**Hand-over note: hand-steered flying toy**

I visited a consumer brand that sells toys through gift shops and has them made under contract. They want a small caged quadcopter that looks like a flying saucer. A child of eight or over tosses it into the air indoors and steers it with bare hands. There is no remote control.

What they need:

- **Volume:** 200,000 a year.
- **Price:** 8 US dollars ex works, boxed.
- **Size:** it sits in their existing carton pocket, 120 x 120 mm and 65 mm deep, and fingers must be able to lift it out.
- **Mass:** 35 g at most, because it will hit people.
- **Rating, already on the carton artwork:** 3.7 V, 7 W in hover, 8 minutes of flight.
- **Charging:** from the Micro USB cable they pack, ready for the next flight within an hour. The plug is 6.85 x 1.8 mm, with a grip of up to 10.6 x 8.5 mm, and may take 35 N to push in.
- **Steering:** it must notice a hand held 100 mm away, at any side or below.
- **Catching:** a hand pushes down on its top with 10 N.
- **Bumps:** it meets a wall at 1 m/s and flies on.
- **Fingers:** a 12 mm finger must not reach anything that turns fast.
- **Standards:** EN 71-1 and EN IEC 62115. A child must not get at the battery without tools.

Our own floor and regular suppliers cover what a toy maker usually needs: metal stamping, pad printing, plastics moulding, springs, ultrasonic welding, circuit assembly, die casting, foam and film converting, sewing, small motors, batteries and packaging. Assembly is by hand on a line.

They will judge the first samples on how it flies and how it feels in the hand.

The designer's answer:

**1. What flight, hands and walls ask**

I aim at 27 g and budget 30 g, under the 35 g limit. Each rotor then lifts 0.030 x 9.81 / 4 = 0.074 N in hover. A wall at 1 m/s brings ½ x 0.030 x 1² = 15 mJ. The two hand loads are 10 N down on the top and 35 N up through the charging socket.

**2. A 108 mm saucer with 35.2 mm propellers**

Hover power falls as propellers grow. A rim that filled the 120 mm pocket could carry 40 mm propellers and save about 12% at equal mass, but it would rub in the carton, and the longer bars of its cage would weigh more and bend further in a bump. At 108 mm there are 6 mm free on each side, and about 30 mm at the pocket's corners for fingers.

The shafts stand 45 mm apart. That leaves 9.8 mm between neighbouring blade circles and about 2.7 mm from blade tip to rim. The total disc area is 4 x π/4 x 35.2² = 3,890 mm², so ideal hover power is about 1.6 W of the 7 W allowed.

**3. Brushed motors, direct drive**

Brushless motors would last longer, but each needs a three-phase driver. A brushed motor needs one MOSFET and a diode, so the price aim decides for brushed.

I buy 6 x 15 mm coreless motors with 0.8 mm shafts. The propeller needs an estimated 0.37 mN·m at 30,000 rpm in hover and 0.52 at full power. The motor gives about 2.1 stalled. Hover puts at most 7 / 4 = 1.75 W into each 3 W motor. Full thrust is estimated at 41 g at 3.7 V, 1.4 times the weight. The motors' own bushes carry the propellers.

**4. Cutting the saucer at its widest line**

Two halves split upright would put a seam through the lattice and need slides for its openings. Splitting at the rim, 26.8 mm above the table, gives an upper cage and a lower frame that each draw straight, in two-plate moulds.

Both are polypropylene. ABS is stiffer but about 16% denser, which adds nearly 2 g to some 11 g of large mouldings. Polypropylene also suits bars of 0.7 mm and hooks that must spring.

The bars must also stop an 8.6 mm probe, in EN 71-1 the finger of a child of three and over. A single ring between the frame's guard ring and its skirt would leave gaps of about 9 and 10 mm, and the probe would reach the blades. The frame therefore has two there, at radii of 43 and 48.7 mm, and each quarter of the dome has two fine ribs instead of one. The widest opening lets a ball of about 8.4 mm through. The closer bars add about 0.2 g and cover about 40 mm² more of the blade discs, 1% of their area.

**5. A rim that gives as one**

Eight hooks on the cage catch 0.6 mm under bars on the frame. Hooks alone could slip free when a bump bends one rim and not the other. Sixteen keys on the frame therefore stand in grooves of the cage, with 0.1 mm play in and out, and the rims bend together.

A bump beside a motor pushes the rim toward the blades. Each corner rib carries a web that makes it 3.2 mm deep at the motor pod instead of 1.1 mm.

**6. Motor pods that are also legs**

Each motor drops into an 8 mm deep socket, where three crush ribs grip it. A ledge stops it below. A cap on the board cover sits 0.1 mm above it, so a crash cannot drive it out. The pod ends in a 2 mm foot, and the feet keep the lowest lens 0.9 mm off the table.

**7. Cell under board, plug through the belly**

A cell beside the board would spread the body under the blades. I stack them: board on top, 7.5 x 20 x 27 mm cell beneath, 3.1 mm above the belly's floor.

A sideways socket on the board would need a gap in the guard rings for the 10.6 x 8.5 mm grip. Mine faces down through the belly, where nothing obstructs the grip. The price is that the toy cannot stand on its feet while it charges.

The 35 N passes from the socket into the board, then into a rib of the cover above it. A fifth screw, 6.7 mm from the socket's centre, takes it into the frame.

The 300 mAh cell charges at 0.3 A, its 1 C limit. The 6 A protection board covers the 3.4 A of full power.

**8. Two side beams and a slow turn**

Four side emitters would see every quarter at once, but cost two more tubes, emitters and pairs of leads. I use two, opposite each other, and let the toy turn slowly as it hovers. A hand may wait up to half a turn. A third emitter looks down.

One 38 kHz receiver under the belly hears all three in turn. It sees the side beams at a grazing angle, so those emitters are 100 mA types pulsed from the cell.

**9. Propellers held by their bore alone**

The bore is 0.75 ±0.03 mm on the 0.8 mm shaft, so it goes on 0.02 to 0.08 mm tight. Stretched polypropylene relaxes, so the grip that remains has to be measured on aged samples. The hub stops on the shaft's tip, 0.8 mm above the cap, which leaves room for a prying fork.

**10. Leads**

All leads are soldered from the top of the board, without plugs. Motor leads climb a duct in each pod and run along the arm through notches beside the screw boss. Sensor leads lie on the two sensor arms, below the blades.

**Making**

- **Lower frame:** moulded, edge gate on the rim. The bars for the hooks lie inside the skirt, so steel from below forms their undersides.
- **Upper cage:** moulded, parted along its outer face, sprue on the dome. The openings narrow upward for draft.
- **Board cover:** moulded, parted at its seam.
- **Propellers:** one mould for each hand, with a twisted parting face.
- **Sensor tubes, floor tube, receiver holder:** moulded upright in black polypropylene.
- **Control board:** two-layer FR4, 0.8 mm.
- **Cell pad and insulator:** die cut from foam tape and PET film.
- **Bought:** motors, cell, emitters, receiver, lamp and spacer, switch, socket, screws.

**Assembly**

1. Populate the board; add switch, lamp, socket, floor emitter and floor tube.
2. Stick film and pad on the cell and the cell under the board; solder its leads. Solder in the receiver with its holder.
3. Lower the board onto the frame's four pegs.
4. Push in the motors; solder their leads.
5. Snap in the sensor tubes with their emitters; solder their leads.
6. Fit the cover and drive five screws, all from above.
7. Check each motor's direction and press on the matching propeller.
8. Snap on the cage.

For service, unhook the cage, pry off the propellers, then undo the screws.

**Check against the brief**

- **Volume:** the methods suit 200,000 a year; every plastic piece is moulded or die cut. The output isn't shown yet: mould cavities, for 400,000 propellers of each hand among others, and hours on the line have to be worked out.
- **Price:** not costed, so the 8 dollars are still open; parts, moulds, line time and box have to be added up before tooling. Brushed motors, moulds without slides and two side emitters serve it.
- **Pocket:** met, 108 mm across in 120 mm and 57 mm high in 65 mm, with about 30 mm at the corners for fingers.
- **Mass:** about 30 g by estimate, 3 g over my aim but under the limit; to be weighed.
- **7 W at 3.7 V:** 1.9 A x 3.7 V = 7.0 W, on the limit before the closer bars take their share, and over it with them. Missed as drawn; lighter mouldings must bring the current down to the 1,875 mA that 8 minutes ask for, which would make it 6.9 W; to be tested.
- **8 minutes:** 250 mAh usable / 1.9 A = 7.9 minutes. Missed, by a little, and the closer bars that fingers call for take a little more; their cost in thrust and hover current still has to be worked out. Before tooling the mouldings must give up mass until the toy hovers on less than 250 mAh x 60 / 8 = 1,875 mA; to be tested. Lighter mouldings bend further in a bump, so the wall estimate has to be worked out again. The mouldings in the model that follows have not yet been lightened.
- **Charging within an hour:** 250 mAh / 0.3 A = 50 minutes, plus a slow last few per cent; to be tested.
- **Plug:** it fits, 6.85 x 1.8 mm in a mouth of 6.9 x 1.85 mm, with its grip below the belly; the 35 N push is to be tested.
- **Hand at 100 mm:** to be tested. The receiver's sensitivity at that grazing angle is the least certain figure here. The light that returns to it, and a turn quick enough for a hand at the side, must be worked out before release.
- **10 N catch:** to be tested. The cage has about 7 mm to give above the blade tips.
- **Wall at 1 m/s:** the rim should reach the blades at about 21 mJ, against 15 mJ; an estimate to be tested.
- **12 mm finger:** should stop about 3 mm short of the blades, from below; to be tested. The 8.6 mm probe should stop about 3 mm short too, but the widest opening is only about 0.2 mm too small for it, so it has to be tried on moulded samples.
- **Standards:** to be tested. The cell lies behind five screws.

design.py (build123d, millimetres) builds the pieces and their assembly, and ends with product, the parts list, where each made piece names the folder of its shop programs. Its other words: bodies: what moves as one, the first standing still; joins: how the copies of a body hold; joints: a tree, each at 0 in the pose drawn; cables: drawn only; order: each copy with the way it comes from, and how far; show: about six seconds of the product at work; yearly: how many are made in a year; spec: the ratings, loads, sizes and flows of such a product; drives: what moves each axis; balances: it walks, flies, swims or balances; tolerances: datums, sizes and fits that matter, by piece. Part 1 of 2:

FILE: design.py
"""Hand-launched UFO mini drone: a caged toy quadcopter with infrared hand sensing."""
import functools
import math

from build123d import *


WALL = 0.8  # of frame and cover
DRAFT, BORE_DRAFT = 1, 0.6  # degrees
BASE = (Align.CENTER, Align.CENTER, Align.MIN)
TOP = (Align.CENTER, Align.CENTER, Align.MAX)

# Rim
RIM_R = 54
RIM_SEAM = 26.8  # where the cage stands on the frame
SLOT_TOP = 30.2
SLOT_W = 20
TABS = 8

# Upper cage
HEIGHT = 57
DOME_R = 19.5
CROWN = ((18, 45.9), (34.5, 42.3), (52, 32.9))  # the arc from the dome to the shoulder, as radius and height
SHOULDER = ((53.2, 31.8), (53.75, 30.4))
SKIN = 0.9
CAGE_RINGS = ((9.2, 10.3), (17.3, 18.7), (25.8, 26.5), (34, 35), (42.4, 43.9))  # inner and outer radius; an 8.6 mm probe stops between them
BAND_R = 51.2  # inner edge of the rim band
MAIN_RIB, DOME_RIB = 3.7, 3
FINE_RIB, FINE_RIB_DRAFT = 0.7, 3
FINE_RIB_ANGLES = (30, 60)
DIMPLE_D, DIMPLE = 1.6, 0.2  # on each broad rib, where the outermost ring crosses it

# Snap hooks behind the four main tabs, and their loops on the frame
HOOK_ANGLE = 9  # to each side of the tab's middle
HOOK_R, HOOK_T, HOOK_W = 51, 0.9, 3
HOOK_ROOT, HOOK_TIP, BARB_Z, BARB = 32.7, 26, 27.5, 0.7
LOOP_TOP, LOOP_W = 29.4, 5.2
BAR_Z = BARB_Z + 0.2  # the barb snaps under the bar with this much to spare
PLAY, PORT_PLAY = 0.1, 0.25  # between mouldings, and round what hangs from the board
LEAD_IN = 0.3

# Two keys on the frame stand behind each tab, in grooves of the cage, so that the two rims give together and the hooks stay in
KEY_ANGLES = (5, 10)  # to each side of a main tab's middle, and of a corner tab's, clear of the blades
KEY_W, KEY_TOP, GROOVE_T = 2.4, 29, 0.75

# Rotors
MOTOR_XY = 22.5
MOTOR_R = MOTOR_XY * math.sqrt(2)
MOTOR_D, MOTOR_L, SHAFT_D, SHAFT_L, NOSE_D = 6, 15, 0.8, 4.5, 2.2  # coreless motor 6 x 15
MOTOR_SEAT = 6.5
MOTOR_TOP = MOTOR_SEAT + MOTOR_L
MOTOR_GRIP, CRUSH_RIB_D = 0.2, 1  # three crush ribs in the socket stand so much under the can
HUB_D, HUB_H, HUB_Z = 3.2, 5, 23.2  # a prying fork fits between hub and cap
HUB_BORE, HUB_BORE_DEPTH = 0.75, MOTOR_TOP + SHAFT_L - HUB_Z  # the hub stops on the shaft's tip
HUB_BORE_LIMIT = 0.03  # under and over, so that the widest bore is still tight on the shaft
BLADE_Z = 2.8  # above the hub's foot
BLADE = ((1, 2.4, 32), (3.5, 3.4, 31), (7, 5.6, 27), (11, 6.6, 21), (14.3, 5.8, 16), (16.6, 3.8, 14), (17.6, 1.5, 13))  # radius, chord, angle
BLADE_T, CAMBER = 0.9, 0.02
AEROFOIL = ((-1, 0.5), (-0.5, 0.9), (0.2, 1), (0.75, 0.9), (1, 0.45))  # place on the chord from tail to nose, share of the thickness
ROTORS = ((45, 124, -1), (135, 12, 1), (225, 60, -1), (315, 75, 1))  # bearing of the motor, bearing of its blades, hand (1: anticlockwise)

# Lower frame
BAND_Z, SKIRT_Z, SKIRT_R = 25, 23.3, 53
BOWL = ((34.5, 12.4), (39.5, 13.5), (45, 15.6), (49.2, 18.2), (51.9, 20.8), (53.3, 23.3), (53.6, 25.3))  # underside of the curved ribs
BOWL_INSIDE = ((34.5, 13.5), (39.2, 14.6), (44.5, 16.6), (48.5, 19), (51, 21.4), (52.1, 23.5), (52.4, 25.3))
SPINE = ((34.5, 15.6), (38.8, 16.4), (43.8, 18), (47.8, 20), (50.4, 21.7), (51.5, 22.5))  # crest of the web that stiffens each rib under a rotor
SPINE_W = 1.1
SIDE_BOWL = ((34.5, 12.4), (39.5, 13.5), (45, 15.5), (50, 17.4), (52.6, 19.6), (53.5, 22.3), (53.6, 25.3))  # the ribs at front and back are fuller
SIDE_BOWL_INSIDE = ((34.5, 13.5), (39.2, 14.6), (44.5, 16.6), (49.2, 18.4), (51.3, 20.4), (52, 22.8), (52.4, 25.3))
SIDE_RIB, CORNER_RIB = 3.4, 2.6
DECK_Z = 15.3  # underside of the inner ring and of the sensor arms
INNER_RING_R, GUARD_R, OUTER_RING_R, OUTER_RING_Z = 25.5, 34.5, 43, 15.5
RIM_RING_R, RIM_RING_Z = 48.7, 17.7  # closes the gap under the skirt to an 8.6 mm probe, clear of the steel that forms the hooks' bars
GUARD_Z = BOWL[0][1]
EYE_ANGLE, EYE_W, EYE_Z = 27, 9, 8.3  # the two tie-down eyes under the guard ring
BELLY_W, BELLY_CORNER, BELLY_Z = 29.3, 8.5, 3.3
BELLY_L = 31.8
ARM_Z, BODY_SEAM, ARM_END_R = 13.7, 17, 4
WAIST_X, WAIST_Y = 15.2, 16.6
POD_R, POD_Z, POD_ROUND, FOOT_D = 3.7, 3.4, 2.7, 2
LEAD_SLOT_W, LEAD_SLOT_R = 1.6, 3.9  # way of the motor leads up the pod
COMB_GAP, COMB_DEPTH = 1, 1.8  # a notch for a motor lead on each side of a screw boss

# Screws: one in each arm, and one beside the charging socket, which takes the push of the plug into the frame
SCREW_R, SOCKET_SCREW_AT = 23, (12.4, 3.5)
SCREW_D, SCREW_L, SCREW_HOLE, PILOT_D, BOSS_D, WELL_D = 1.4, 5, 1.7, 1.1, 3.1, 3.1
SCREW_Z = BODY_SEAM + WALL
PILOT_END = SCREW_Z - SCREW_L - 0.6

# Infrared
TUBE_D, TUBE_L, TUBE_X, TUBE_Z = 5.8, 10.5, 42.3, 20.5
LUG_AT, LUG, LUG_SPAN = 5.3, 1.2, 8
CRADLE_X, CRADLE_TOP = 46.4, 22.3
RAIL_L, RAIL_SPAN, CLIP_L, CLIP_BARB = 2.6, 6.6, 1.2, 0.35  # two lips on the cradle snap over rails behind the lugs
SENSOR_ARM_W = 2.8
KEEPER_X = (22, 31)  # fins that keep the sensor leads on the arm
LED_D, LED_FLANGE_D, LED_FLANGE, LED_L, LED_PITCH, LEG = 3, 3.8, 1, 5.2, 2.54, 0.45  # T-1 lamp
LED_GRIP = 0.1
SIDE_LEGS = 2.5
BACKSTOP_L, BACKSTOP_W = 1.2, 0.9  # post between the legs of a side emitter
FLOOR_TUBE_AT, FLOOR_TUBE_D, FLOOR_TUBE_Z = (-12.35, -4.5), 4.4, 1.3
FLOOR_RIB_SPAN, FLOOR_RIB_W = 6.4, 1  # keep the floor tube from dropping through the belly
RECEIVER, RECEIVER_LENS, RECEIVER_PITCH = (5, 6.95, 2.8), 4, 2.54  # Minicast package of the TSOP38238
RECEIVER_AT, RECEIVER_Z = (0, 8.5), 2.9  # the whole lens stands under the belly, midway between the two side beams
RECEIVER_LEG_Y, RECEIVER_LEG_Z = 14.5, 1.7  # its legs leave so far behind its face, and are bent up behind the cell
HOLDER_T, HOLDER_WEB, HOLDER_FLANGE = 0.8, 1, 0.6

# Cover
COVER_TOP, COVER_ROUND = 20.4, 1.4
COVER_DOME_R, COVER_DOME_TOP = 13.5, 23
CAP_R, CAP_TOP, CAP_HOLE = MOTOR_D / 2 + PLAY + WALL, MOTOR_TOP + PLAY + WALL, 4  # each cap keeps its motor in and steadies it
SIDE_VENT_W, SIDE_VENT_H = 14, 0.7
LEAD_NOTCH_W, LEAD_NOTCH_H = 2.2, 0.9
CAP_Z = 18.2  # where a cap rises out of its arm
WEB_T, SOCKET_RIB = 0.7, 1

# Board and cell
BOARD_W, BOARD_L, BOARD_CORNER, BOARD_T = 28.3, 31.1, 2, 0.8
BOARD_TOP = BODY_SEAM
BOARD_Z = BOARD_TOP - BOARD_T
FLOOR_TUBE_L = BOARD_Z - FLOOR_TUBE_Z
PEG_X, PEG_Y, PEG_D, PEG_H, PEG_HOLE, POST_D = 12.6, 14, 1.2, 3, 1.3, 2.6
LEG_HOLE, LEAD_HOLE, CELL_HOLE, LEG_PROUD = 0.8, 0.7, 1, 0.5
MOTOR_PADS = ((8.4, 13.6), (12.3, 9.7))  # plus and minus, at each corner
SENSOR_PAD_X, SENSOR_PAD_SIDE = 9.8, 0.8
CELL_PADS = ((-2.8, -13.2), (0, -13.2), (2.8, -13.2))  # plus, thermistor, minus
SPACER_D, SPACER_H = 4, 2.5  # under the lamp
LAMP_Z = BOARD_TOP + SPACER_H
USB_AT, USB_W, USB_T, USB_L, USB_PIN, USB_LUG = (12, -3.2), 7.5, 2.5, 13, 1.3, 3.3
USB_PLUG_W, USB_PLUG_T, USB_DEPTH = 6.9, 1.85, 5  # mouth of a Micro USB B socket
SWITCH_AT, SWITCH, SWITCH_PLAY = (-12.2, 4.3), (3.4, 4.5, 3.3), 0.4
BUTTON_D, BUTTON_L, BUTTON_TRAVEL = 1.8, 3, 0.25
BUTTON_Z = BOARD_Z - SWITCH[2] / 2
PAD_W, PAD_T, PAD_HOLE, PAD_CORNER = 15, 1.5, 5, 2  # foam tape that sticks the cell under the board
CELL_W, CELL_L, CELL_T, CELL_TAPE, CELL_TAPE_T = 20, 27, 7.5, 5, 5.5  # pouch cell 752025, 2 longer with its protection board
CELL_Y, CELL_Z = -0.4, BOARD_Z - PAD_T - CELL_T
CELL_TABS = ((-8.5, -12.2), (-4, -10.2), (8.5, -12.2))  # where its leads leave the tape
CELL_PLAY, CELL_SWELL = 0.5, 0.7  # free beside it and under it
CELL_RIB_Y, CELL_RIB_H, CELL_RESTS = 8.5, 7, (-6, 1)  # ribs beside and under it stop it in a crash
FILM_L, FILM_H, FILM_T, FILM_CORNER = 9, 7, 0.25, 1  # insulates the pouch from the charging socket

# Leads
MOTOR_LEAD, SENSOR_LEAD, CELL_LEAD = 0.5, 0.6, 1  # over the insulation
LEAD_Z = 18.7  # under the cover


def polar(radius, bearing, side=0.0):
    """The point at a radius along a bearing, moved so far to its left."""
    c, s = math.cos(math.radians(bearing)), math.sin(math.radians(bearing))
    return radius * c - side * s, radius * s + side * c


def lean(height, angle=DRAFT):
    return height * math.tan(math.radians(angle))


def drafted(plan, wide, narrow, angle=DRAFT):
    """A prism that has the plan at the height wide, and leans in by the draft toward the height narrow."""
    plane = Plane((0, 0, wide), z_dir=(0, 0, narrow - wide))
    with BuildPart(mode=Mode.PRIVATE) as prism:
        extrude(Pos(Z=wide) * plan, amount=abs(narrow - wide), dir=plane.z_dir)
        draft(prism.faces() - prism.faces().filter_by(Plane.XY), plane, angle)
    return prism.part


def tapered_slab(width, foot):
    """A slab along x from the centre to the rim, so wide at its foot and wider above by the draft."""
    height = HEIGHT - foot
    with BuildPart(mode=Mode.PRIVATE) as slab:
        with BuildSketch(Plane.YZ.offset(RIM_R + 1)):
            Polygon((-width / 2, foot), (width / 2, foot), (width / 2 + lean(height), HEIGHT), (-width / 2 - lean(height), HEIGHT), align=None)
        extrude(amount=-RIM_R)
    return slab.part


def hook_places():
    return [Rot(Z=tab + side * HOOK_ANGLE) for tab in range(0, 360, 90) for side in (-1, 1)]


def key_places():
    """Each key's turn about the rim, and the side of its tab that it stands on."""
    return [(Rot(Z=k * 360 / TABS + side * KEY_ANGLES[k % 2]), side) for k in range(TABS) for side in (-1, 1)]


def screw_places():
    return [*(polar(SCREW_R, bearing) for bearing, _, _ in ROTORS), SOCKET_SCREW_AT]


def eye_places():
    return [Rot(Z=180 + side * EYE_ANGLE) for side in (-1, 1)]


def star(inset=0.0):
    """Plan of the central body: four arms with round ends, and a hollow arc from each to the next."""
    motor, sides = Vector(MOTOR_XY, MOTOR_XY), []
    for waist in (WAIST_X, WAIST_Y):
        reach = MOTOR_XY - waist
        hollow = (reach**2 + MOTOR_XY**2 - ARM_END_R**2) / (2 * (reach + ARM_END_R))
        sides.append((waist, motor + (Vector(waist + hollow, 0) - motor).normalized() * (ARM_END_R - inset)))
    with BuildSketch(mode=Mode.PRIVATE) as plan:
        with BuildLine():
            for k, bearing in enumerate(range(0, 360, 90)):
                (waist, touch), (_, following) = sides[k % 2], sides[1 - k % 2]
                start, middle, end = polar(touch.X, bearing, -touch.Y), polar(waist - inset, bearing), polar(touch.X, bearing, touch.Y)
                ThreePointArc(start, middle, end)
                ThreePointArc(end, polar(MOTOR_R + ARM_END_R - inset, bearing + 45), polar(following.X, bearing + 90, -following.Y))
        make_face()
    return plan.sketch


def trough(radius, centre, top):
    """A U: a half round about (0, centre), with sides that open by the draft up to top."""
    mouth = radius + lean(top - centre)
    with BuildSketch(mode=Mode.PRIVATE) as section:
        with BuildLine():
            ThreePointArc((-radius, centre), (0, centre - radius), (radius, centre))
            Polyline((radius, centre), (mouth, top), (-mouth, top), (-radius, centre))
        make_face()
    return section.sketch


# ---------------------------------------------------------------- upper cage


@functools.cache
def cage_body(inset=0.0):
    """Dome, crown and rim as one solid of revolution; with an inset, the room under them."""
    dome, centre = DOME_R - inset, HEIGHT - DOME_R
    wall = WALL * inset / SKIN
    foot_z = CROWN[0][1] - inset
    foot = (math.sqrt(dome**2 - (foot_z - centre) ** 2), foot_z)
    crown_end = (CROWN[2][0] - wall / 2, CROWN[2][1] - wall * 0.8)
    shoulder = (SHOULDER[1][0] - wall, SHOULDER[1][1])
    with BuildPart(mode=Mode.PRIVATE) as body:
        with BuildSketch(Plane.XZ.rotated((0, 0, FINE_RIB_ANGLES[0] / 2))):
            with BuildLine():
                RadiusArc((0, centre + dome), foot, dome)
                ThreePointArc(foot, (CROWN[1][0], CROWN[1][1] - inset), crown_end)
                ThreePointArc(crown_end, (SHOULDER[0][0] - wall * 0.85, SHOULDER[0][1] - wall / 2), shoulder)
                Polyline(shoulder, (RIM_R - wall, RIM_SEAM), (0, RIM_SEAM), (0, centre + dome))
            make_face()
        revolve(axis=Axis.Z)
    return body.part


def fine_rib(meridian):
    """A bar along an arc of the cage's outer face in the xz plane; it narrows inward by its draft."""
    outside, inside = (FINE_RIB / 2 + lean(height, FINE_RIB_DRAFT) for height in (1.5 * SKIN, -1.5 * SKIN))
    with BuildPart(mode=Mode.PRIVATE) as bar:
        with BuildSketch(Plane(meridian @ 0, x_dir=(0, 1, 0), z_dir=meridian % 0)):
            Polygon((-inside, -2 * SKIN), (inside, -2 * SKIN), (outside, SKIN), (-outside, SKIN), align=None)
        sweep(path=meridian)
    return bar.part


def windows(inner, outer, main_rib, fine_ribs, corner, low, high):
    """The openings of one quarter between two rings of the cage; they narrow upward by the draft."""
    if outer < CROWN[0][0]:
        meridian = Edge.make_circle(DOME_R, Plane.XZ.shift_origin((0, 0, HEIGHT - DOME_R)), 10, 80).reversed()
    else:
        meridian = Edge.make_three_point_arc(*((r, 0, z) for r, z in CROWN))
    with BuildPart(mode=Mode.PRIVATE) as openings:
        with BuildSketch(mode=Mode.PRIVATE) as plan:
            Circle(outer)
            if inner:
                Circle(inner, mode=Mode.SUBTRACT)
            with Locations((main_rib / 2, main_rib / 2)):
                Rectangle(RIM_R, RIM_R, align=Align.MIN, mode=Mode.INTERSECT)
            fillet(plan.vertices(), corner)
        add(drafted(plan.sketch, low, high))
        for angle in fine_ribs:
            add(Rot(Z=angle) * fine_rib(meridian), mode=Mode.SUBTRACT)
    return openings.part


@functools.cache
def dimples():
    """Shallow round hollows, square to the crown."""
    crown = Edge.make_three_point_arc(*((r, 0, z) for r, z in CROWN))
    radius, centre = sum(CAGE_RINGS[-1]) / 2, crown.arc_center
    normal = Vector(radius - centre.X, 0, math.sqrt(crown.radius**2 - (radius - centre.X) ** 2)).normalized()
    with BuildPart(mode=Mode.PRIVATE) as hollow:
        with Locations(Plane(centre + normal * (crown.radius - DIMPLE), z_dir=normal)):
            Cone(DIMPLE_D / 2 - DIMPLE, DIMPLE_D / 2 + DIMPLE, 2 * DIMPLE, align=BASE)
    return [Rot(Z=bearing) * hollow.part for bearing in range(0, 360, 90)]


@functools.cache
def rim_slots():
    """The eight slots between the tabs, open downward."""
    depth = SLOT_TOP - RIM_SEAM + 1
    with BuildPart(mode=Mode.PRIVATE) as slot:
        with BuildSketch(Plane.YZ.offset(RIM_R - 4)) as section:
            with Locations((0, SLOT_TOP)):
                Trapezoid(SLOT_W + 2 * lean(depth, 3), depth, 87, align=(Align.CENTER, Align.MAX))
            fillet(section.vertices().group_by(Axis.Y)[-1], 0.8)
        extrude(amount=5)
    return [Rot(Z=(k + 0.5) * 360 / TABS) * slot.part for k in range(TABS)]


def hook():
    with BuildPart(mode=Mode.PRIVATE) as blade:
        with BuildSketch(Plane.XZ):
            Polygon((HOOK_R + lean(HOOK_ROOT - BARB_Z), HOOK_ROOT), (HOOK_R, BARB_Z), (HOOK_R - BARB, BARB_Z), (HOOK_R - BARB, BARB_Z - 0.3),
                    (HOOK_R + 0.2, HOOK_TIP), (HOOK_R + HOOK_T, HOOK_TIP), (HOOK_R + HOOK_T + lean(HOOK_ROOT - HOOK_TIP), HOOK_ROOT), align=None)
        extrude(amount=HOOK_W, both=True)
        add(tapered_slab(HOOK_W, HOOK_TIP), mode=Mode.INTERSECT)
    return blade.part


@functools.cache
def key_groove(side):
    """A rib behind a key of the frame, tied to the tab by a web on the side toward the tab's middle."""
    face, top = SKIRT_R - WALL - PLAY, CROWN[2][1] + 0.5
    web = KEY_W / 2 + 2 * PLAY
    with BuildPart(mode=Mode.PRIVATE) as groove:
        with BuildSketch(mode=Mode.PRIVATE) as plan:
            Polygon(*((x, side * y) for x, y in ((face - GROOVE_T, -web - GROOVE_T), (RIM_R, -web - GROOVE_T), (RIM_R, -web), (face, -web),
                                                 (face, KEY_W / 2 - 0.5), (face - GROOVE_T, KEY_W / 2 - 0.5))[::side]), align=None)
        add(drafted(plan.sketch, RIM_SEAM, top, -BORE_DRAFT))
        chamfer(groove.edges().group_by(Axis.Z)[0].filter_by(Axis.Y).sort_by(Axis.X)[1], LEAD_IN)
        add(cage_body(SKIN / 2), mode=Mode.INTERSECT)
    return groove.part


def tube_keeper():
    """A tongue that closes the frame's notch over a sensor tube, with a rib that holds the tube down."""
    tube_top = TUBE_Z + TUBE_D / 2
    with BuildPart(mode=Mode.PRIVATE) as keeper:
        with BuildSketch(Plane.XZ):
            Polygon((BAND_R + 0.4, tube_top), (RIM_R - 0.5, tube_top), (RIM_R - 0.6, SLOT_TOP), (SHOULDER[0][0] - 0.3, SHOULDER[0][1] - 0.2),
                    (BAND_R + 0.1, CROWN[2][1]), align=None)
        extrude(amount=WALL, both=True)
        add(tapered_slab(WALL - 0.1, tube_top), mode=Mode.INTERSECT)
        with BuildSketch(mode=Mode.PRIVATE) as tongue:
            Circle(RIM_R)
            Circle(RIM_R - WALL, mode=Mode.SUBTRACT)
            with Locations((RIM_R, 0)):
                Rectangle(4, TUBE_D - PLAY, mode=Mode.INTERSECT)
        add(drafted(tongue.sketch, RIM_SEAM, tube_top + 0.5, BORE_DRAFT))
    return keeper.part


@functools.cache
def cage_windows():
    edges = [0, *(r for ring in CAGE_RINGS for r in ring), BAND_R]
    bands = (  # broad rib, fine ribs, corner radius, lowest and highest point
        (DOME_RIB, (), 0.6, 53, 57.5),
        (DOME_RIB, FINE_RIB_ANGLES, 0.5, 44.5, 54.5),
        (MAIN_RIB, (45,), 0.5, 43, 46.2),
        (MAIN_RIB, (45,), 0.5, 41.3, 45),
        (MAIN_RIB, FINE_RIB_ANGLES, 0.6, 37.3, 42.8),
        (MAIN_RIB, FINE_RIB_ANGLES, 1.8, 32, 38.5),
    )
    quarter = [windows(inner, outer, *band) for inner, outer, band in zip(edges[::2], edges[1::2], bands)]
    return [Rot(Z=bearing) * opening for bearing in range(0, 360, 90) for opening in quarter]


@functools.cache
def rim_fittings():
    """All that stands inside the cage's rim."""
    blade, keeper = hook(), tube_keeper()
    return [*(place * blade for place in hook_places()), *(place * key_groove(side) for place, side in key_places()), keeper, Rot(Z=180) * keeper]


@functools.cache
def make_upper_cage():
    with BuildPart() as cage:
        add(cage_body())
        add(cage_body(SKIN), mode=Mode.SUBTRACT)
        add(cage_windows(), mode=Mode.SUBTRACT)
        add(dimples(), mode=Mode.SUBTRACT)
        add(rim_slots(), mode=Mode.SUBTRACT)
        add(rim_fittings())
    return cage.part


# ---------------------------------------------------------------- lower frame


def bowl_rib(outside, inside, width):
    """A curved rib from the guard ring up to the rim."""
    with BuildPart(mode=Mode.PRIVATE) as rib:
        with BuildSketch(Plane.XZ):
            with BuildLine():
                Spline(*outside)
                Spline(*inside)
                Line(outside[0], inside[0])
                Line(outside[-1], inside[-1])
            make_face()
        extrude(amount=width, both=True)
        add(tapered_slab(width - 0.2, GUARD_Z - 0.1), mode=Mode.INTERSECT)
    return rib.part


def spine():
    """A web along the top of a corner rib, deepest at the motor pod, where a bump bends the rib most."""
    root = [((r + ri) / 2, (z + zi) / 2) for (r, z), (ri, zi) in zip(BOWL, BOWL_INSIDE)][:5]
    with BuildPart(mode=Mode.PRIVATE) as web:
        with BuildSketch(Plane.XZ):
            with BuildLine():
                Spline(*SPINE)
                Polyline(SPINE[0], *root, (SPINE[-1][0] + 0.6, SPINE[-1][1]), SPINE[-1])
            make_face()
        extrude(amount=SPINE_W, both=True)
        with BuildSketch(mode=Mode.PRIVATE) as plan:
            Rectangle(2 * RIM_R, SPINE_W)
        add(drafted(plan.sketch, GUARD_Z, SKIRT_Z), mode=Mode.INTERSECT)
    return web.part


def pod():
    """A motor pod with its pin foot, on the z axis; the duct of the leads lies toward -x."""
    neck = POD_Z + POD_ROUND
    with BuildPart(mode=Mode.PRIVATE) as leg:
        with BuildSketch(Plane.XZ) as section:
            Polygon((0, 0), (FOOT_D / 2, 0), (FOOT_D / 2 + lean(POD_Z), POD_Z), (POD_R, POD_Z), (POD_R + lean(ARM_Z - POD_Z), ARM_Z + WALL / 2), (0, ARM_Z + WALL / 2), align=None)
            fillet(section.vertices().sort_by_distance((POD_R, POD_Z, 0))[0], POD_ROUND - 0.2)
            fillet(section.vertices().sort_by_distance((FOOT_D / 2, 0, 0))[0], 0.4)
        revolve(axis=Axis.Z)
        with BuildSketch(mode=Mode.PRIVATE) as duct:
            with Locations((-LEAD_SLOT_R + 0.5, 0)):
                RectangleRounded(2.6, LEAD_SLOT_W + 2 * WALL, 1)
        add(drafted(duct.sketch, ARM_Z + WALL / 2, neck))
    return leg.part


def pod_room():
    """The motor's socket with its crush ribs, the room for its leads below it, and two windows in the pod's end."""
    bore, mouth = MOTOR_D / 2, ARM_Z + WALL
    with BuildPart(mode=Mode.PRIVATE) as room:
        with BuildSketch(Plane.XZ) as section:
            Polygon((0, POD_Z + WALL), (bore - 0.4, POD_Z + WALL), (bore - 0.35, MOTOR_SEAT), (bore, MOTOR_SEAT),
                    (bore + lean(mouth - 0.4 - MOTOR_SEAT, BORE_DRAFT), mouth - 0.4), (bore + 0.16, mouth), (bore + 0.16, mouth + 0.5), (0, mouth + 0.5), align=None)
            chamfer(section.vertices().sort_by_distance((bore, POD_Z, 0))[0], 0.9)
        revolve(axis=Axis.Z)
        with PolarLocations(bore + (CRUSH_RIB_D - MOTOR_GRIP) / 2, 3), Locations((0, 0, mouth - 1.5)):
            Cylinder(CRUSH_RIB_D / 2, mouth - 1.5 - MOTOR_SEAT, align=TOP, mode=Mode.SUBTRACT)
            Cone(CRUSH_RIB_D / 2, 0.2, 1, align=BASE, mode=Mode.SUBTRACT)
        with BuildSketch(mode=Mode.PRIVATE) as duct:
            with Locations((-LEAD_SLOT_R, 0)):
                Rectangle(LEAD_SLOT_R - 1.3, LEAD_SLOT_W, align=(Align.MIN, Align.CENTER))
        add(drafted(duct.sketch, mouth + 0.5, POD_Z - 0.3, BORE_DRAFT))
        with BuildSketch(mode=Mode.PRIVATE) as window:
            with Locations((1.9, 0)):
                Rectangle(1, LEAD_SLOT_W)
        add(drafted(window.sketch, MOTOR_SEAT - 0.3, POD_Z - 0.3))
    return room.part


def funnel(plan, top):
    """The lead-in of an opening of that plan, whose mouth lies at the height top."""
    return drafted(plan, top - LEAD_IN, top, -45)


def belly(inset=0.0):
    """The belly pod with the bulge for the floor sensor; with an inset, its room."""
    floor = BELLY_Z + inset
    height = ARM_Z + WALL / 2 + 2 * inset - floor
    grown = lean(height) - inset
    with BuildPart(mode=Mode.PRIVATE) as tub:
        with BuildSketch(mode=Mode.PRIVATE) as plan:
            RectangleRounded(BELLY_W + 2 * grown, BELLY_L + 2 * grown, BELLY_CORNER + grown)
        add(drafted(plan.sketch, floor + height, floor))
        fillet(tub.edges().group_by(Axis.Z)[0], 1.1 - inset)
        if inset:
            add(funnel(tub.faces().sort_by(Axis.Z)[-1].moved(Pos(Z=-floor - height)), ARM_Z + WALL))
        bulge = FLOOR_TUBE_D / 2 + PLAY + WALL - inset
        start = BELLY_Z - inset
        with Locations((*FLOOR_TUBE_AT, start)):
            Cone(bulge, bulge + lean(floor + height - start, BORE_DRAFT), floor + height - start, align=BASE)
    return tub.part


def receiver_plan(grown=0.0):
    """The receiver's body about the middle of its lens; its legs leave toward +y."""
    with BuildSketch(mode=Mode.PRIVATE) as plan:
        with Locations((0, (RECEIVER[1] - RECEIVER[0]) / 2)):
            RectangleRounded(RECEIVER[0] + 2 * grown, RECEIVER[1] + 2 * grown, 0.4 + grown)
    return plan.sketch


def lead_comb():
    """A screw boss up to the seam, on a rib across the arm with a notch for each motor lead."""
    height = BODY_SEAM - ARM_Z - WALL
    with BuildPart(mode=Mode.PRIVATE) as comb:
        Box(WALL, 2 * ARM_END_R + 1, height, align=TOP)
        with GridLocations(0, BOSS_D + COMB_GAP - 2 * PLAY, 1, 2):
            Box(WALL, COMB_GAP + 2 * PLAY, COMB_DEPTH, align=TOP, mode=Mode.SUBTRACT)
        Cone(BOSS_D / 2 + lean(height), BOSS_D / 2, height, align=TOP)
    return comb.part


@functools.cache
def body_room():
    """All that is hollow in the frame's body: belly, arms, motor sockets and the openings in their floors."""
    floor, belly_floor = ARM_Z + WALL, BELLY_Z + WALL
    with BuildPart(mode=Mode.PRIVATE) as room:
        add(belly(WALL))
        add(drafted(star(WALL), BODY_SEAM, floor, BORE_DRAFT))
        with PolarLocations(MOTOR_R, 4, 45):
            add(pod_room())
        # Ribs beside and under the cell, and posts for the board
        with BuildSketch(Plane.XY.offset(belly_floor - 0.1)):
            with GridLocations(CELL_W + 2 * CELL_PLAY + 4, 2 * CELL_RIB_Y, 2, 2):
                Rectangle(4, WALL + 0.2)
        extrude(amount=CELL_RIB_H, taper=DRAFT, mode=Mode.SUBTRACT)
        with Locations(*[(0, y, belly_floor) for y in CELL_RESTS]):
            Box(CELL_W - 4, WALL, CELL_Z - CELL_SWELL - belly_floor, align=BASE, mode=Mode.SUBTRACT)
        with Locations((0, 0, BOARD_Z)), GridLocations(2 * PEG_X, 2 * PEG_Y, 2, 2):
            Cylinder(POST_D / 2, BOARD_Z - floor + LEAD_IN, align=TOP, mode=Mode.SUBTRACT)
        # Screw bosses in the arms, a column on the wall beside the charging socket, and their pilot holes
        with Locations((0, 0, BODY_SEAM)), PolarLocations(SCREW_R, 4, 45):
            add(lead_comb(), mode=Mode.SUBTRACT)
        with BuildSketch(mode=Mode.PRIVATE) as column:
            with Locations(SOCKET_SCREW_AT):
                SlotCenterPoint((1, 0), (0, 0), BOSS_D + 0.3)
        add(drafted(column.sketch, belly_floor - 0.1, BOARD_Z, BORE_DRAFT), mode=Mode.SUBTRACT)
        for place, mouth in zip(screw_places(), (BODY_SEAM,) * 4 + (BOARD_Z,)):
            with Locations((*place, mouth)):
                Cone(PILOT_D / 2 - 0.03, PILOT_D / 2 + 0.03, mouth - PILOT_END, align=TOP)
                Cone(PILOT_D / 2, PILOT_D / 2 + LEAD_IN, LEAD_IN, align=TOP)
        # Openings for the charging socket and the receiver, each with a lead-in; the switch's notch
        with BuildSketch(mode=Mode.PRIVATE) as ports:
            with Locations(USB_AT):
                RectangleRounded(USB_T + 2 * PORT_PLAY, USB_W + 2 * PORT_PLAY, 0.6)
            with Locations(RECEIVER_AT):
                add(receiver_plan(PORT_PLAY))
        for port in ports.faces():
            extrude(Pos(Z=BELLY_Z - 0.5) * port, amount=WALL + 1, dir=(0, 0, 1))
            add(funnel(port, belly_floor))
        with BuildSketch(mode=Mode.PRIVATE) as notch:
            with Locations((-WAIST_X, SWITCH_AT[1])):
                Rectangle(4, SWITCH[1] + 2 * SWITCH_PLAY)
        add(drafted(notch.sketch, BOARD_Z - SWITCH[2] - SWITCH_PLAY, BODY_SEAM + 1, -DRAFT))
    return room.part


def sensor_arm_line(rise=0.0):
    """The underside of a sensor arm, from the body to the cradle."""
    cradle_bottom = TUBE_Z - TUBE_D / 2 - WALL
    return [(WAIST_X - WALL / 2, DECK_Z + rise), (OUTER_RING_R - 4, DECK_Z + rise), (CRADLE_X + 1.5, cradle_bottom + 0.1 + rise * 0.7)]


def cradle():
    """The U that carries a sensor tube; its outer end rises to the rim band and bridges the notch in it."""
    radius, end, top = TUBE_D / 2 + PLAY / 2 + WALL, TUBE_X + TUBE_L - PLAY, BAND_Z + 0.4
    with BuildPart(mode=Mode.PRIVATE) as bed:
        extrude(Plane.YZ.offset(CRADLE_X - 1) * trough(radius, TUBE_Z, top), amount=RIM_R - CRADLE_X + 1, dir=(1, 0, 0))
        with BuildSketch(Plane.XZ):
            Polygon((CRADLE_X + lean(CRADLE_TOP - DECK_Z), DECK_Z), (end - lean(top - DECK_Z), DECK_Z), (end, top), (BAND_R, top),
                    (BAND_R - 0.1, CRADLE_TOP), (CRADLE_X, CRADLE_TOP), align=None)
        extrude(amount=TUBE_D, both=True, mode=Mode.INTERSECT)
    return bed.part


def sensor_arm():
    with BuildPart(mode=Mode.PRIVATE) as arm:
        with BuildSketch(Plane.XZ):
            Polygon(*sensor_arm_line(), *sensor_arm_line(WALL)[::-1], align=None)
        extrude(amount=SENSOR_ARM_W / 2, both=True)
        with Locations(*[(x, side * (SENSOR_ARM_W - 0.7) / 2, DECK_Z + WALL) for x in KEEPER_X for side in (-1, 1)]):
            Box(2, 0.7, 1.6, align=BASE)
        with BuildSketch(mode=Mode.PRIVATE) as backstop:
            with Locations((TUBE_X - 2 * PLAY, 0)):
                Rectangle(BACKSTOP_L, BACKSTOP_W, align=(Align.MAX, Align.CENTER))
        add(drafted(backstop.sketch, DECK_Z + WALL, TUBE_Z, BORE_DRAFT))
        add(cradle())
    return arm.part


def cradle_room():
    """The bed of a sensor tube, open upward through the rim, with slots for the tube's lugs and rails."""
    with BuildPart(mode=Mode.PRIVATE) as room:
        extrude(Plane.YZ.offset(CRADLE_X - 0.5) * trough(TUBE_D / 2 + PLAY / 2, TUBE_Z, RIM_SEAM + 1), amount=RIM_R + 1 - CRADLE_X, dir=(1, 0, 0))
        with Locations((TUBE_X + LUG_AT + LUG / 2, 0, TUBE_Z - LUG / 2 - PLAY / 2)):
            Box(LUG + 2 * PLAY, LUG_SPAN, CRADLE_TOP - TUBE_Z + LUG, align=BASE)
            Box(TUBE_X + LUG_AT + LUG / 2 - CRADLE_X + 0.5, RAIL_SPAN + PLAY, CRADLE_TOP - TUBE_Z + LUG, align=(Align.MAX, Align.CENTER, Align.MIN))
    return room.part


def tube_clips():
    """Two ears at the back of the cradle, whose square lips catch over the tube's rails."""
    face, foot = RAIL_SPAN / 2 + PLAY / 2, TUBE_Z - LUG / 2 - 0.4
    tip, catch = RAIL_SPAN / 2 - CLIP_BARB, TUBE_Z + LUG / 2 + PLAY / 2
    with BuildPart(mode=Mode.PRIVATE) as clips:
        with BuildSketch(Plane.YZ.offset(CRADLE_X - PLAY)):
            Polygon((face + WALL / 2, catch), (face + WALL / 2, CRADLE_TOP), (face, CRADLE_TOP), (tip, catch + 0.3), (tip, catch), align=None)
        extrude(amount=PLAY - CLIP_L)
        with Locations((CRADLE_X, face, CRADLE_TOP)):
            Box(CLIP_L, WALL, CRADLE_TOP - TUBE_Z, align=(Align.MAX, Align.MIN, Align.MAX))
        with BuildSketch(Plane.YZ.offset(CRADLE_X)):
            Polygon((face, CRADLE_TOP), (face, foot), (face - WALL, foot - 1.2), (face + WALL, foot), (face + WALL, CRADLE_TOP), align=None)
        extrude(amount=TUBE_X + LUG_AT - PLAY - CRADLE_X)
        mirror(about=Plane.XZ)
    return clips.part


def rim_key():
    """It stands on the rim's shelf, just inside a tab of the cage, and leans in with it."""
    inner, outer = SKIRT_R - WALL, RIM_R - WALL - PLAY
    foot, shelf = BAND_Z + 0.5, BAND_Z + WALL
    slope = (RIM_R - SHOULDER[1][0]) / (SHOULDER[1][1] - RIM_SEAM)
    with BuildPart(mode=Mode.PRIVATE) as key:
        with BuildSketch(Plane.XZ) as section:
            Polygon((inner, shelf), (inner + 0.3, foot), (outer + 0.3, foot), (outer + 0.3, RIM_SEAM), (outer, RIM_SEAM), (outer - slope * (KEY_TOP - RIM_SEAM), KEY_TOP),
                    (inner + lean(KEY_TOP - shelf, BORE_DRAFT), KEY_TOP), align=None)
            chamfer(section.vertices().group_by(Axis.Y)[-1], 0.2)
        revolve(axis=Axis.Z)
        with BuildSketch(mode=Mode.PRIVATE) as plan:
            with Locations((SKIRT_R, 0)):
                Rectangle(2 * KEY_W, KEY_W)
        add(drafted(plan.sketch, BAND_Z, LOOP_TOP), mode=Mode.INTERSECT)
    return key.part


def catch_loop():
    """The bar that a hook catches under, on two cheeks that also centre the cage."""
    inner, outer, foot = HOOK_R - PLAY - WALL, RIM_R - WALL - 0.3, SKIRT_Z + 1
    with BuildPart(mode=Mode.PRIVATE) as loop:
        with BuildSketch(mode=Mode.PRIVATE) as plan:
            Rectangle(6, WALL + PLAY)
        with Locations((SKIRT_R - 1, 0)), GridLocations(0, LOOP_W - WALL - PLAY, 1, 2):
            add(drafted(plan.sketch, foot, LOOP_TOP, BORE_DRAFT))
        with BuildSketch(Plane.XZ) as cheek:
            Polygon((inner, BAR_Z), (SKIRT_R - 0.6, foot), (outer + 0.5, BAND_Z + WALL), (outer + 0.5, RIM_SEAM - 0.1), (outer, RIM_SEAM - 0.1),
                    (outer - lean(LOOP_TOP - RIM_SEAM), LOOP_TOP), (inner, LOOP_TOP), align=None)
            chamfer(cheek.vertices().group_by(Axis.Y)[-1].sort_by(Axis.X)[-1], 0.6)
        extrude(amount=LOOP_W, both=True, mode=Mode.INTERSECT)
        with BuildSketch(Plane.XZ) as bar:
            with Locations((inner, BAR_Z)):
                Rectangle(WALL, LOOP_TOP - BAR_Z, align=Align.MIN)
            chamfer(bar.vertices().group_by(Axis.Y)[-1].sort_by(Axis.X)[-1], LEAD_IN)
        extrude(amount=(LOOP_W - WALL) / 2, both=True)
    return loop.part


def eye_room():
    return Plane.YZ.offset(GUARD_R + WALL / 2 + PLAY) * trough(EYE_W / 2 - SKIN, EYE_Z + EYE_W / 2, DECK_Z + 2)


def eye():
    """A tie-down eye; it stands just outside the guard ring, so that it draws without a slide."""
    face, widest, top = GUARD_R + WALL / 2 + PLAY, GUARD_Z + 0.7, DECK_Z + 0.5
    below, above = lean(widest - EYE_Z), lean(top - widest)
    with BuildPart(mode=Mode.PRIVATE) as loop:
        extrude(Plane.YZ.offset(face) * trough(EYE_W / 2, EYE_Z + EYE_W / 2, top), amount=SKIN, dir=(1, 0, 0))
        extrude(eye_room(), amount=SKIN, dir=(1, 0, 0), mode=Mode.SUBTRACT)
        with BuildSketch(Plane.XZ):
            Polygon((face + below, EYE_Z), (face + SKIN - below, EYE_Z), (face + SKIN, widest), (face + SKIN - above, top), (face + above, top), (face, widest), align=None)
        extrude(amount=EYE_W, both=True, mode=Mode.INTERSECT)
        with Locations(*[(GUARD_R + 0.4, side * (EYE_W - SKIN) / 2, EYE_Z + EYE_W / 2 + 0.2) for side in (-1, 1)]):
            Box(0.9, SKIN - 0.2, DECK_Z + 0.3 - EYE_Z - EYE_W / 2, align=BASE)
    return loop.part


@functools.cache
def make_lower_frame():
    guard_h = DECK_Z + WALL - GUARD_Z
    with BuildPart() as frame:
        # Rim band with its skirt, and the four guard rings
        with BuildSketch(Plane.XZ) as rings:
            Polygon((RIM_R - WALL, RIM_SEAM), (RIM_R - WALL - 0.05, BAND_Z + WALL), (SKIRT_R - WALL, BAND_Z + WALL), (SKIRT_R - WALL - 0.03, SKIRT_Z),
                    (SKIRT_R, SKIRT_Z), (SKIRT_R + 0.05, BAND_Z), (RIM_R - 0.05, BAND_Z), (RIM_R, RIM_SEAM), align=None)
            fillet(rings.vertices().sort_by_distance((RIM_R, BAND_Z, 0))[0], 0.7)
            with Locations((INNER_RING_R, DECK_Z)):
                Rectangle(WALL, WALL, align=(Align.CENTER, Align.MIN))
            with Locations((GUARD_R - WALL / 2, GUARD_Z)):
                Polygon((0, 0), (WALL, 0), (WALL - lean(guard_h), guard_h), (-lean(guard_h), guard_h), align=None)
            with Locations((OUTER_RING_R, OUTER_RING_Z), (RIM_RING_R, RIM_RING_Z)):
                Rectangle(WALL, WALL, align=(Align.CENTER, Align.MIN))
        revolve(axis=Axis.Z)
        # Ribs and sensor arms
        with PolarLocations(0, 4, 45):
            add(bowl_rib(BOWL, BOWL_INSIDE, CORNER_RIB))
            add(spine())
        with PolarLocations(0, 2, 90):
            add(bowl_rib(SIDE_BOWL, SIDE_BOWL_INSIDE, SIDE_RIB))
            with Locations((WAIST_Y - WALL / 2, 0, DECK_Z)):
                Box(GUARD_R - WAIST_Y + WALL / 2, SIDE_RIB, WALL, align=(Align.MIN, Align.CENTER, Align.MIN))
        with PolarLocations(0, 2):
            add(sensor_arm())
            add(cradle_room(), mode=Mode.SUBTRACT)
            add(tube_clips())
        with Locations(*hook_places()):
            add(catch_loop())
        with Locations(*[place for place, _ in key_places()]):
            add(rim_key())
        with Locations(*eye_places()):
            add(eye())
        # Body: arms, belly, pods, and the foot of each screw boss
        add(drafted(star(), BODY_SEAM, ARM_Z, BORE_DRAFT))
        add(belly())
        with PolarLocations(MOTOR_R, 4, 45):
            add(pod())
        with Locations((0, 0, PILOT_END)), PolarLocations(SCREW_R, 4, 45):
            Cylinder(BOSS_D / 2, ARM_Z - PILOT_END, align=BASE)
        add(body_room(), mode=Mode.SUBTRACT)
        # The column is cored from below; pegs take the board before its hanging parts reach the floor
        with Locations((*SOCKET_SCREW_AT, BELLY_Z)):
            Cone(BOSS_D / 2 - 0.6, BOSS_D / 2 - 0.75, PILOT_END - WALL - BELLY_Z, align=BASE, mode=Mode.SUBTRACT)
        with Locations((0, 0, BOARD_Z)), GridLocations(2 * PEG_X, 2 * PEG_Y, 2, 2):
            Cone(PEG_D / 2, PEG_D / 2 - 0.2, PEG_H, align=BASE)
    return frame.part


# ---------------------------------------------------------------- cover


@functools.cache
def cover_body(inset=0.0):
    """The cover's outside: the star, a low dome and a cap over each motor; with an inset, its room."""
    top = COVER_TOP - inset
    with BuildPart(mode=Mode.PRIVATE) as body:
        add(drafted(star(inset), BODY_SEAM, top))
        fillet(body.edges().group_by(Axis.Z)[-1], COVER_ROUND - inset)
        with BuildSketch(Plane.XZ):
            with BuildLine():
                TangentArc((0, COVER_DOME_TOP - inset), (COVER_DOME_R - inset / 4, top), tangent=(1, 0))
                Polyline((COVER_DOME_R - inset / 4, top), (0, top), (0, COVER_DOME_TOP - inset))
            make_face()
        revolve(axis=Axis.Z)
        height = CAP_TOP - inset - CAP_Z
        with Locations((0, 0, CAP_Z)), PolarLocations(MOTOR_R, 4, 45):
            Cone(CAP_R + lean(height) - inset, CAP_R - inset, height, align=BASE)
        if not inset:
            fillet(body.edges().filter_by_position(Axis.Z, CAP_TOP - 0.01, CAP_TOP + 0.01).filter_by(GeomType.CIRCLE), 0.7)
    return body.part


@functools.cache
def cover_notches():
    """Vents at front and back, and ways for the sensor leads."""
    with BuildPart(mode=Mode.PRIVATE) as notches:
        with Locations((0, 0, BODY_SEAM)):
            with PolarLocations(WAIST_Y, 2, 90):
                Box(3, SIDE_VENT_W, SIDE_VENT_H, align=BASE)
            with PolarLocations(WAIST_X, 2):
                Box(3, LEAD_NOTCH_W, LEAD_NOTCH_H, align=BASE)
    return notches.part


@functools.cache
def screw_wells():
    """The heads lie sunk in the cover, clear of the blades."""
    depth = COVER_DOME_TOP - SCREW_Z
    with BuildPart(mode=Mode.PRIVATE) as wells:
        with Locations((0, 0, SCREW_Z)), Locations(*screw_places()):
            Cone(WELL_D / 2, WELL_D / 2 + lean(depth), depth, align=BASE)
            Cylinder(SCREW_HOLE / 2, WALL, align=TOP)
    return wells.part


def cover_posts():
    """What stands on the board and the frame's bosses: screw wells, posts round the pegs, and a rib over the charging socket."""
    height = COVER_DOME_TOP - BOARD_TOP
    well_r, screw = WELL_D / 2 + WEB_T, polar(SCREW_R, 45)
    with BuildPart(mode=Mode.PRIVATE) as posts:
        with Locations((0, 0, BOARD_TOP)):
            with Locations(*screw_places()):
                Cone(well_r, well_r + lean(height), height, align=BASE)
            with GridLocations(2 * PEG_X, 2 * PEG_Y, 2, 2):
                Cone(PEG_HOLE / 2 + WALL, PEG_HOLE / 2 + WALL + lean(height), height, align=BASE)
        with BuildSketch(Plane.XY.offset(BOARD_TOP)):
            with Locations((USB_AT[0] - USB_T / 2, USB_AT[1])):
                Rectangle(2 * USB_T, SOCKET_RIB, align=(Align.MIN, Align.CENTER))
            with Locations(SOCKET_SCREW_AT):
                Rectangle(2 * well_r, WELL_D, align=(Align.MIN, Align.CENTER))
            for sx, sy in ((1, 1), (-1, 1), (-1, -1), (1, -1)):
                SlotArc(Edge.make_line((sx * PEG_X, sy * PEG_Y), (sx * screw[0], sy * screw[1])), WEB_T)
        extrude(amount=height)
        add(cover_body(WALL / 2), mode=Mode.INTERSECT)
    return posts.part


@functools.cache
def make_board_cover():
    ceiling = COVER_TOP - WALL
    with BuildPart() as cover:
        add(cover_body())
        add(cover_body(WALL), mode=Mode.SUBTRACT)
        add(cover_posts())
        add(screw_wells(), mode=Mode.SUBTRACT)
        with Locations((0, 0, BOARD_TOP)), GridLocations(2 * PEG_X, 2 * PEG_Y, 2, 2):
            Cone(PEG_HOLE / 2 + 0.05, PEG_HOLE / 2 - 0.05, ceiling - BOARD_TOP, align=BASE, mode=Mode.SUBTRACT)
        # The tongue that closes the switch's notch above the button
        with BuildSketch(mode=Mode.PRIVATE) as tongue:
            add(star())
            add(star(WALL), mode=Mode.SUBTRACT)
            with Locations((-WAIST_X, SWITCH_AT[1])):
                Rectangle(4, SWITCH[1] + 2 * (SWITCH_PLAY - PLAY), mode=Mode.INTERSECT)
        add(drafted(tongue.sketch, BODY_SEAM, BUTTON_Z + BUTTON_D / 2 + PORT_PLAY))
        add(cover_notches(), mode=Mode.SUBTRACT)
        # Openings for the shafts and the lamp
        with Locations((0, 0, COVER_TOP)):
            with PolarLocations(MOTOR_R, 4, 45):
                Cylinder(CAP_HOLE / 2, 4, align=BASE, mode=Mode.SUBTRACT)
            Cylinder(LED_D / 2 + PORT_PLAY, 4, align=BASE, mode=Mode.SUBTRACT)
    return cover.part


# ---------------------------------------------------------------- propellers, sensor tubes and receiver holder


def blade_section(radius, chord, angle):
    """A cambered section; the leading edge, at +y, is the higher one."""
    y, z = polar(chord / 2, angle)
    camber_line = [(place * y, BLADE_Z + place * z + CAMBER * chord * (1 - place**2), share * BLADE_T / 2) for place, share in AEROFOIL]
    with BuildSketch(Plane.YZ.offset(radius), mode=Mode.PRIVATE) as section:
        with BuildLine():
            upper = Spline(*[(across, height + half) for across, height, half in camber_line])
            lower = Spline(*[(across, height - half) for across, height, half in reversed(camber_line)])
            Line(upper @ 1, lower @ 0)
            Line(lower @ 1, upper @ 0)
        make_face()
    return section.sketch

@functools.cache
def make_propeller_ccw():
    with BuildPart() as propeller:
        blade = loft([blade_section(*station) for station in BLADE], mode=Mode.PRIVATE)
        Cylinder(HUB_D / 2, HUB_H, align=BASE)
        fillet(propeller.edges().group_by(Axis.Z)[-1], 0.6)
        with PolarLocations(0, 2):
            add(blade)
        Cylinder(HUB_BORE / 2, HUB_BORE_DEPTH, align=BASE, mode=Mode.SUBTRACT)
        Cone(HUB_BORE / 2 + 0.2, HUB_BORE / 2, 0.3, align=BASE, mode=Mode.SUBTRACT)
    return propeller.part


@functools.cache
def make_propeller_cw():
    with BuildPart() as propeller:
        add(mirror(make_propeller_ccw(), about=Plane.XZ, mode=Mode.PRIVATE))
    return propeller.part


@functools.cache
def make_sensor_tube():
    """The emitter goes in at z = 0 and shines along +z; the long bore narrows its beam."""
    radius, grip = TUBE_D / 2, (LED_D - LED_GRIP) / 2
    with BuildPart() as tube:
        with BuildSketch(Plane.XZ):
            Polygon((LED_FLANGE_D / 2 + 0.15, 0), (radius - lean(LUG_AT, BORE_DRAFT), 0), (radius, LUG_AT), (radius - lean(TUBE_L - LUG_AT, BORE_DRAFT), TUBE_L), (grip + 0.5, TUBE_L),
                    (grip, LED_FLANGE + 2.5), (grip, LED_FLANGE + 0.2), (grip + 0.2, LED_FLANGE), (LED_FLANGE_D / 2 + 0.1, LED_FLANGE), align=None)
        revolve(axis=Axis.Z)
        with Locations((0, 0, LUG_AT)), GridLocations(0, LUG_SPAN - 1.5, 1, 2):
            Box(LUG, 1.5, LUG, align=BASE)
        with Locations((0, 0, LUG_AT)), GridLocations(0, RAIL_SPAN - WALL, 1, 2):
            Box(LUG, WALL, RAIL_L, align=TOP)
    return tube.part


@functools.cache
def make_floor_tube():
    """The shield of the floor emitter: it is pushed over it up to the board, so that no light gets into the belly."""
    radius, grip = FLOOR_TUBE_D / 2, (LED_D - LED_GRIP) / 2
    with BuildPart() as tube:
        with BuildSketch(Plane.XZ) as section:
            Polygon((grip - 0.15, 0), (radius - lean(FLOOR_TUBE_L, BORE_DRAFT), 0), (radius, FLOOR_TUBE_L), (grip + 0.15, FLOOR_TUBE_L), (grip, FLOOR_TUBE_L - 0.15),
                    (grip, FLOOR_TUBE_L - 4), align=None)
            fillet(section.vertices().group_by(Axis.Y)[0].sort_by(Axis.X)[-1], 0.5)
        revolve(axis=Axis.Z)
        with BuildSketch(mode=Mode.PRIVATE) as ribs:
            with GridLocations(0, FLOOR_RIB_SPAN - 1.5, 1, 2):
                Rectangle(FLOOR_RIB_W, 1.5)
        for rib in ribs.faces():
            add(drafted(rib, FLOOR_TUBE_L, BELLY_Z + WALL + PLAY - FLOOR_TUBE_Z, BORE_DRAFT))
    return tube.part


@functools.cache
def make_receiver_holder():
    """A black hood over the receiver, about the middle of its lens, and a channel that carries its legs up to the board and sets its height."""
    back, legs = RECEIVER[2], RECEIVER_LEG_Y - RECEIVER_AT[1] - LEG / 2
    span = 2 * RECEIVER_PITCH + LEG + PLAY
    skirt = BELLY_Z + WALL + PLAY - RECEIVER_Z
    with BuildPart() as holder:
        extrude(Pos(Z=skirt) * receiver_plan(PLAY / 2 + HOLDER_T), amount=back + HOLDER_T - skirt, dir=(0, 0, 1))
        extrude(receiver_plan(PLAY / 2), amount=back, dir=(0, 0, 1), mode=Mode.SUBTRACT)
        with Locations((0, RECEIVER[1] - RECEIVER[0] / 2 - 0.5, RECEIVER_LEG_Z + LEG / 2 + PLAY)):
            Box(2 * span, 2, back, align=(Align.CENTER, Align.MIN, Align.MAX), mode=Mode.SUBTRACT)
        with BuildSketch(mode=Mode.PRIVATE) as channel:
            with Locations((0, legs - HOLDER_WEB)):
                Rectangle(span + 2 * HOLDER_WEB, HOLDER_WEB + HOLDER_FLANGE, align=(Align.CENTER, Align.MIN))
            with Locations((0, legs)):
                Rectangle(span, HOLDER_FLANGE, align=(Align.CENTER, Align.MIN), mode=Mode.SUBTRACT)
        add(drafted(channel.sketch, back, BOARD_Z - RECEIVER_Z, BORE_DRAFT))
    return holder.part


# ---------------------------------------------------------------- board, cell pad and insulator


def motor_pads(bearing):
    """Plus and minus of the motor at that bearing; plus is the one nearer the y axis."""
    sx, sy = (math.copysign(1, v) for v in polar(1, bearing))
    return [(sx * x, sy * y) for x, y in MOTOR_PADS]


def sensor_pads(bearing):
    """Anode and cathode of the side emitter at that bearing."""
    return [polar(SENSOR_PAD_X, bearing, side * SENSOR_PAD_SIDE) for side in (-1, 1)]


def along_y(at, offsets):
    return [(at[0], at[1] + offset) for offset in offsets]


LAMP_PADS = [(-LED_PITCH / 2, 0), (LED_PITCH / 2, 0)]
FLOOR_PADS = along_y(FLOOR_TUBE_AT, (-LED_PITCH / 2, LED_PITCH / 2))
RECEIVER_PADS = [(RECEIVER_AT[0] + k * RECEIVER_PITCH, RECEIVER_LEG_Y) for k in (-1, 0, 1)]
USB_PADS = along_y(USB_AT, (USB_PIN, -USB_PIN, USB_LUG, -USB_LUG))


@functools.cache
def make_control_board():
    with BuildPart() as board:
        with BuildSketch():
            RectangleRounded(BOARD_W, BOARD_L, BOARD_CORNER)
            with GridLocations(2 * PEG_X, 2 * PEG_Y, 2, 2):
                Circle(PEG_HOLE / 2, mode=Mode.SUBTRACT)
            with Locations(SOCKET_SCREW_AT):
                Circle(SCREW_HOLE / 2, mode=Mode.SUBTRACT)
            with Locations(*LAMP_PADS, *FLOOR_PADS, *RECEIVER_PADS, *USB_PADS):
                Circle(LEG_HOLE / 2, mode=Mode.SUBTRACT)
            with Locations(*(p for rotor in ROTORS for p in motor_pads(rotor[0])), *sensor_pads(0), *sensor_pads(180)):
                Circle(LEAD_HOLE / 2, mode=Mode.SUBTRACT)
            with Locations(*CELL_PADS):
                Circle(CELL_HOLE / 2, mode=Mode.SUBTRACT)
        extrude(amount=BOARD_T)
    return board.part


@functools.cache
def make_cell_pad():
    with BuildPart() as pad:
        with BuildSketch():
            RectangleRounded(PAD_W, PAD_W, PAD_CORNER)
            Circle(PAD_HOLE / 2, mode=Mode.SUBTRACT)
        extrude(amount=PAD_T)
    return pad.part


@functools.cache
def make_cell_insulator():
    with BuildPart() as film:
        with BuildSketch():
            RectangleRounded(FILM_H, FILM_L, FILM_CORNER)
        extrude(amount=FILM_T)
    return film.part


# ---------------------------------------------------------------- bought parts


def make_motor_can():
    with BuildPart() as can:
        Cylinder(MOTOR_D / 2, MOTOR_L, align=TOP)
        fillet(can.edges().group_by(Axis.Z)[-1], 0.4)
        Cylinder(NOSE_D / 2, 0.5, align=BASE)
        with Locations((0, 0, -MOTOR_L)):
            Cylinder(MOTOR_D / 2 - 0.5, 0.4, align=BASE, mode=Mode.SUBTRACT)  # the brush cap lies inside the rim
        with Locations((0, 0, 0.5)):
            Hole(SHAFT_D / 2 + 0.03, MOTOR_L - 1.5)
    return can.part


def make_motor_shaft():
    with BuildPart() as shaft:
        with Locations((0, 0, SHAFT_L)):
            Cylinder(SHAFT_D / 2, SHAFT_L + MOTOR_L - 3, align=TOP)
        chamfer(shaft.edges().group_by(Axis.Z)[-1], 0.1)
    return shaft.part


def make_led(legs, flange=True):
    """A T-1 lamp with its base on z = 0 and its legs cut to length."""
    with BuildPart() as led:
        Cylinder(LED_D / 2, LED_L, align=BASE)
        fillet(led.edges().group_by(Axis.Z)[-1], LED_D / 2 - 0.1)
        if flange:
            Cylinder(LED_FLANGE_D / 2, LED_FLANGE, align=BASE)
        with GridLocations(LED_PITCH, 0, 2, 1):
            Box(LEG, LEG, legs, align=TOP)
    return led.part


def make_lamp_spacer():
    with BuildPart() as spacer:
        Cylinder(SPACER_D / 2, SPACER_H, align=BASE)
        with GridLocations(LED_PITCH, 0, 2, 1):
            Cylinder(LEG_HOLE / 2, SPACER_H, align=BASE, mode=Mode.SUBTRACT)
    return spacer.part


def make_receiver():
    """Its lens looks down from z = 0; its legs spread to their pitch and are bent up."""
    end, bend = RECEIVER[1] - RECEIVER[0] / 2, RECEIVER_LEG_Y - RECEIVER_AT[1]
    foot = RECEIVER_LEG_Z - LEG / 2
    with BuildPart() as receiver:
        Cylinder(RECEIVER_LENS / 2, RECEIVER_LENS / 2, align=TOP)
        fillet(receiver.edges().group_by(Axis.Z)[0], RECEIVER_LENS / 2 - 0.1)
        extrude(receiver_plan(), amount=RECEIVER[2], dir=(0, 0, 1))
        with BuildSketch(Plane.XY.offset(foot)):
            for k in (-1, 0, 1):
                root, tip = k * (RECEIVER[0] / 2 - 0.6), k * RECEIVER_PITCH
                Polygon((root - LEG / 2, end), (root + LEG / 2, end), (tip + LEG / 2, bend - LEG / 2), (tip - LEG / 2, bend - LEG / 2), align=None)
        extrude(amount=LEG)
        with Locations((0, bend, foot)), GridLocations(RECEIVER_PITCH, 0, 3, 1):
            Box(LEG, LEG, BOARD_TOP + LEG_PROUD - RECEIVER_Z - foot, align=BASE)
    return receiver.part


def make_usb_socket():
    """A raised upright Micro USB B socket for charging only, with two supply pins and two shell lugs; it hangs from z = 0."""
    with BuildPart() as socket:
        with BuildSketch() as shell:
            Rectangle(USB_T, USB_W)
            chamfer(shell.vertices().group_by(Axis.X)[-1], 0.9)
            fillet(shell.vertices().group_by(Axis.X)[0], 0.4)
        extrude(amount=-USB_L)
        with BuildSketch(Plane.XY.offset(-USB_L)) as mouth:
            Rectangle(USB_PLUG_T, USB_PLUG_W)
            chamfer(mouth.vertices().group_by(Axis.X)[-1], 0.7)
        extrude(amount=USB_DEPTH, mode=Mode.SUBTRACT)
        with Locations((-0.3, 0, USB_DEPTH - USB_L)):
            Box(0.6, 5, 3.5, align=TOP)  # tongue
        with Locations(*[(0, y - USB_AT[1]) for _, y in USB_PADS]):
            Box(LEG, LEG, BOARD_T + LEG_PROUD, align=BASE)
    return socket.part


def make_switch_body():
    """A side-push tactile switch that hangs from z = 0, its plunger toward -x."""
    with BuildPart() as switch:
        Box(*SWITCH, align=TOP)
        with BuildSketch(Plane.YZ.offset(-SWITCH[0] / 2)):
            with Locations((0, -SWITCH[2] / 2)):
                Circle(BUTTON_D / 2 + 0.03)
        extrude(amount=1.5 + BUTTON_TRAVEL, mode=Mode.SUBTRACT)
    return switch.part


def make_switch_plunger():
    with BuildPart() as plunger:
        with BuildSketch(Plane.YZ.offset(1.5 - SWITCH[0] / 2)):
            with Locations((0, -SWITCH[2] / 2)):
                Circle(BUTTON_D / 2)
        extrude(amount=-1.5 - BUTTON_L)
        fillet(plunger.faces().sort_by(Axis.X)[0].edges(), 0.3)
    return plunger.part


def make_cell():
    """The pouch, with its protection board and thermistor under tape at -y."""
    with BuildPart() as cell:
        with BuildSketch():
            with Locations((0, CELL_TAPE / 2)):
                RectangleRounded(CELL_W, CELL_L - CELL_TAPE, 1.8)
        extrude(amount=CELL_T)
        fillet(cell.edges().filter_by(Plane.XY), 1.2)
        with BuildSketch():
            with Locations((0, CELL_TAPE - CELL_L / 2)):
                RectangleRounded(CELL_W - 1, 2 * CELL_TAPE, 1)
        extrude(amount=CELL_TAPE_T)
    return cell.part


def make_screw():
    with BuildPart() as screw:
        Cylinder(1.35, 1.15, align=BASE)
        fillet(screw.edges().group_by(Axis.Z)[-1], 0.45)
        with Locations((0, 0, 1.15)):
            Box(1.5, 0.35, 0.6, align=TOP, mode=Mode.SUBTRACT)
            Box(0.35, 1.5, 0.6, align=TOP, mode=Mode.SUBTRACT)
        Cylinder(SCREW_D / 2, SCREW_L - 1.1, align=TOP)
        with Locations((0, 0, 1.1 - SCREW_L)):
            Cone(0.15, SCREW_D / 2, 1.1, align=TOP)
    return screw.part
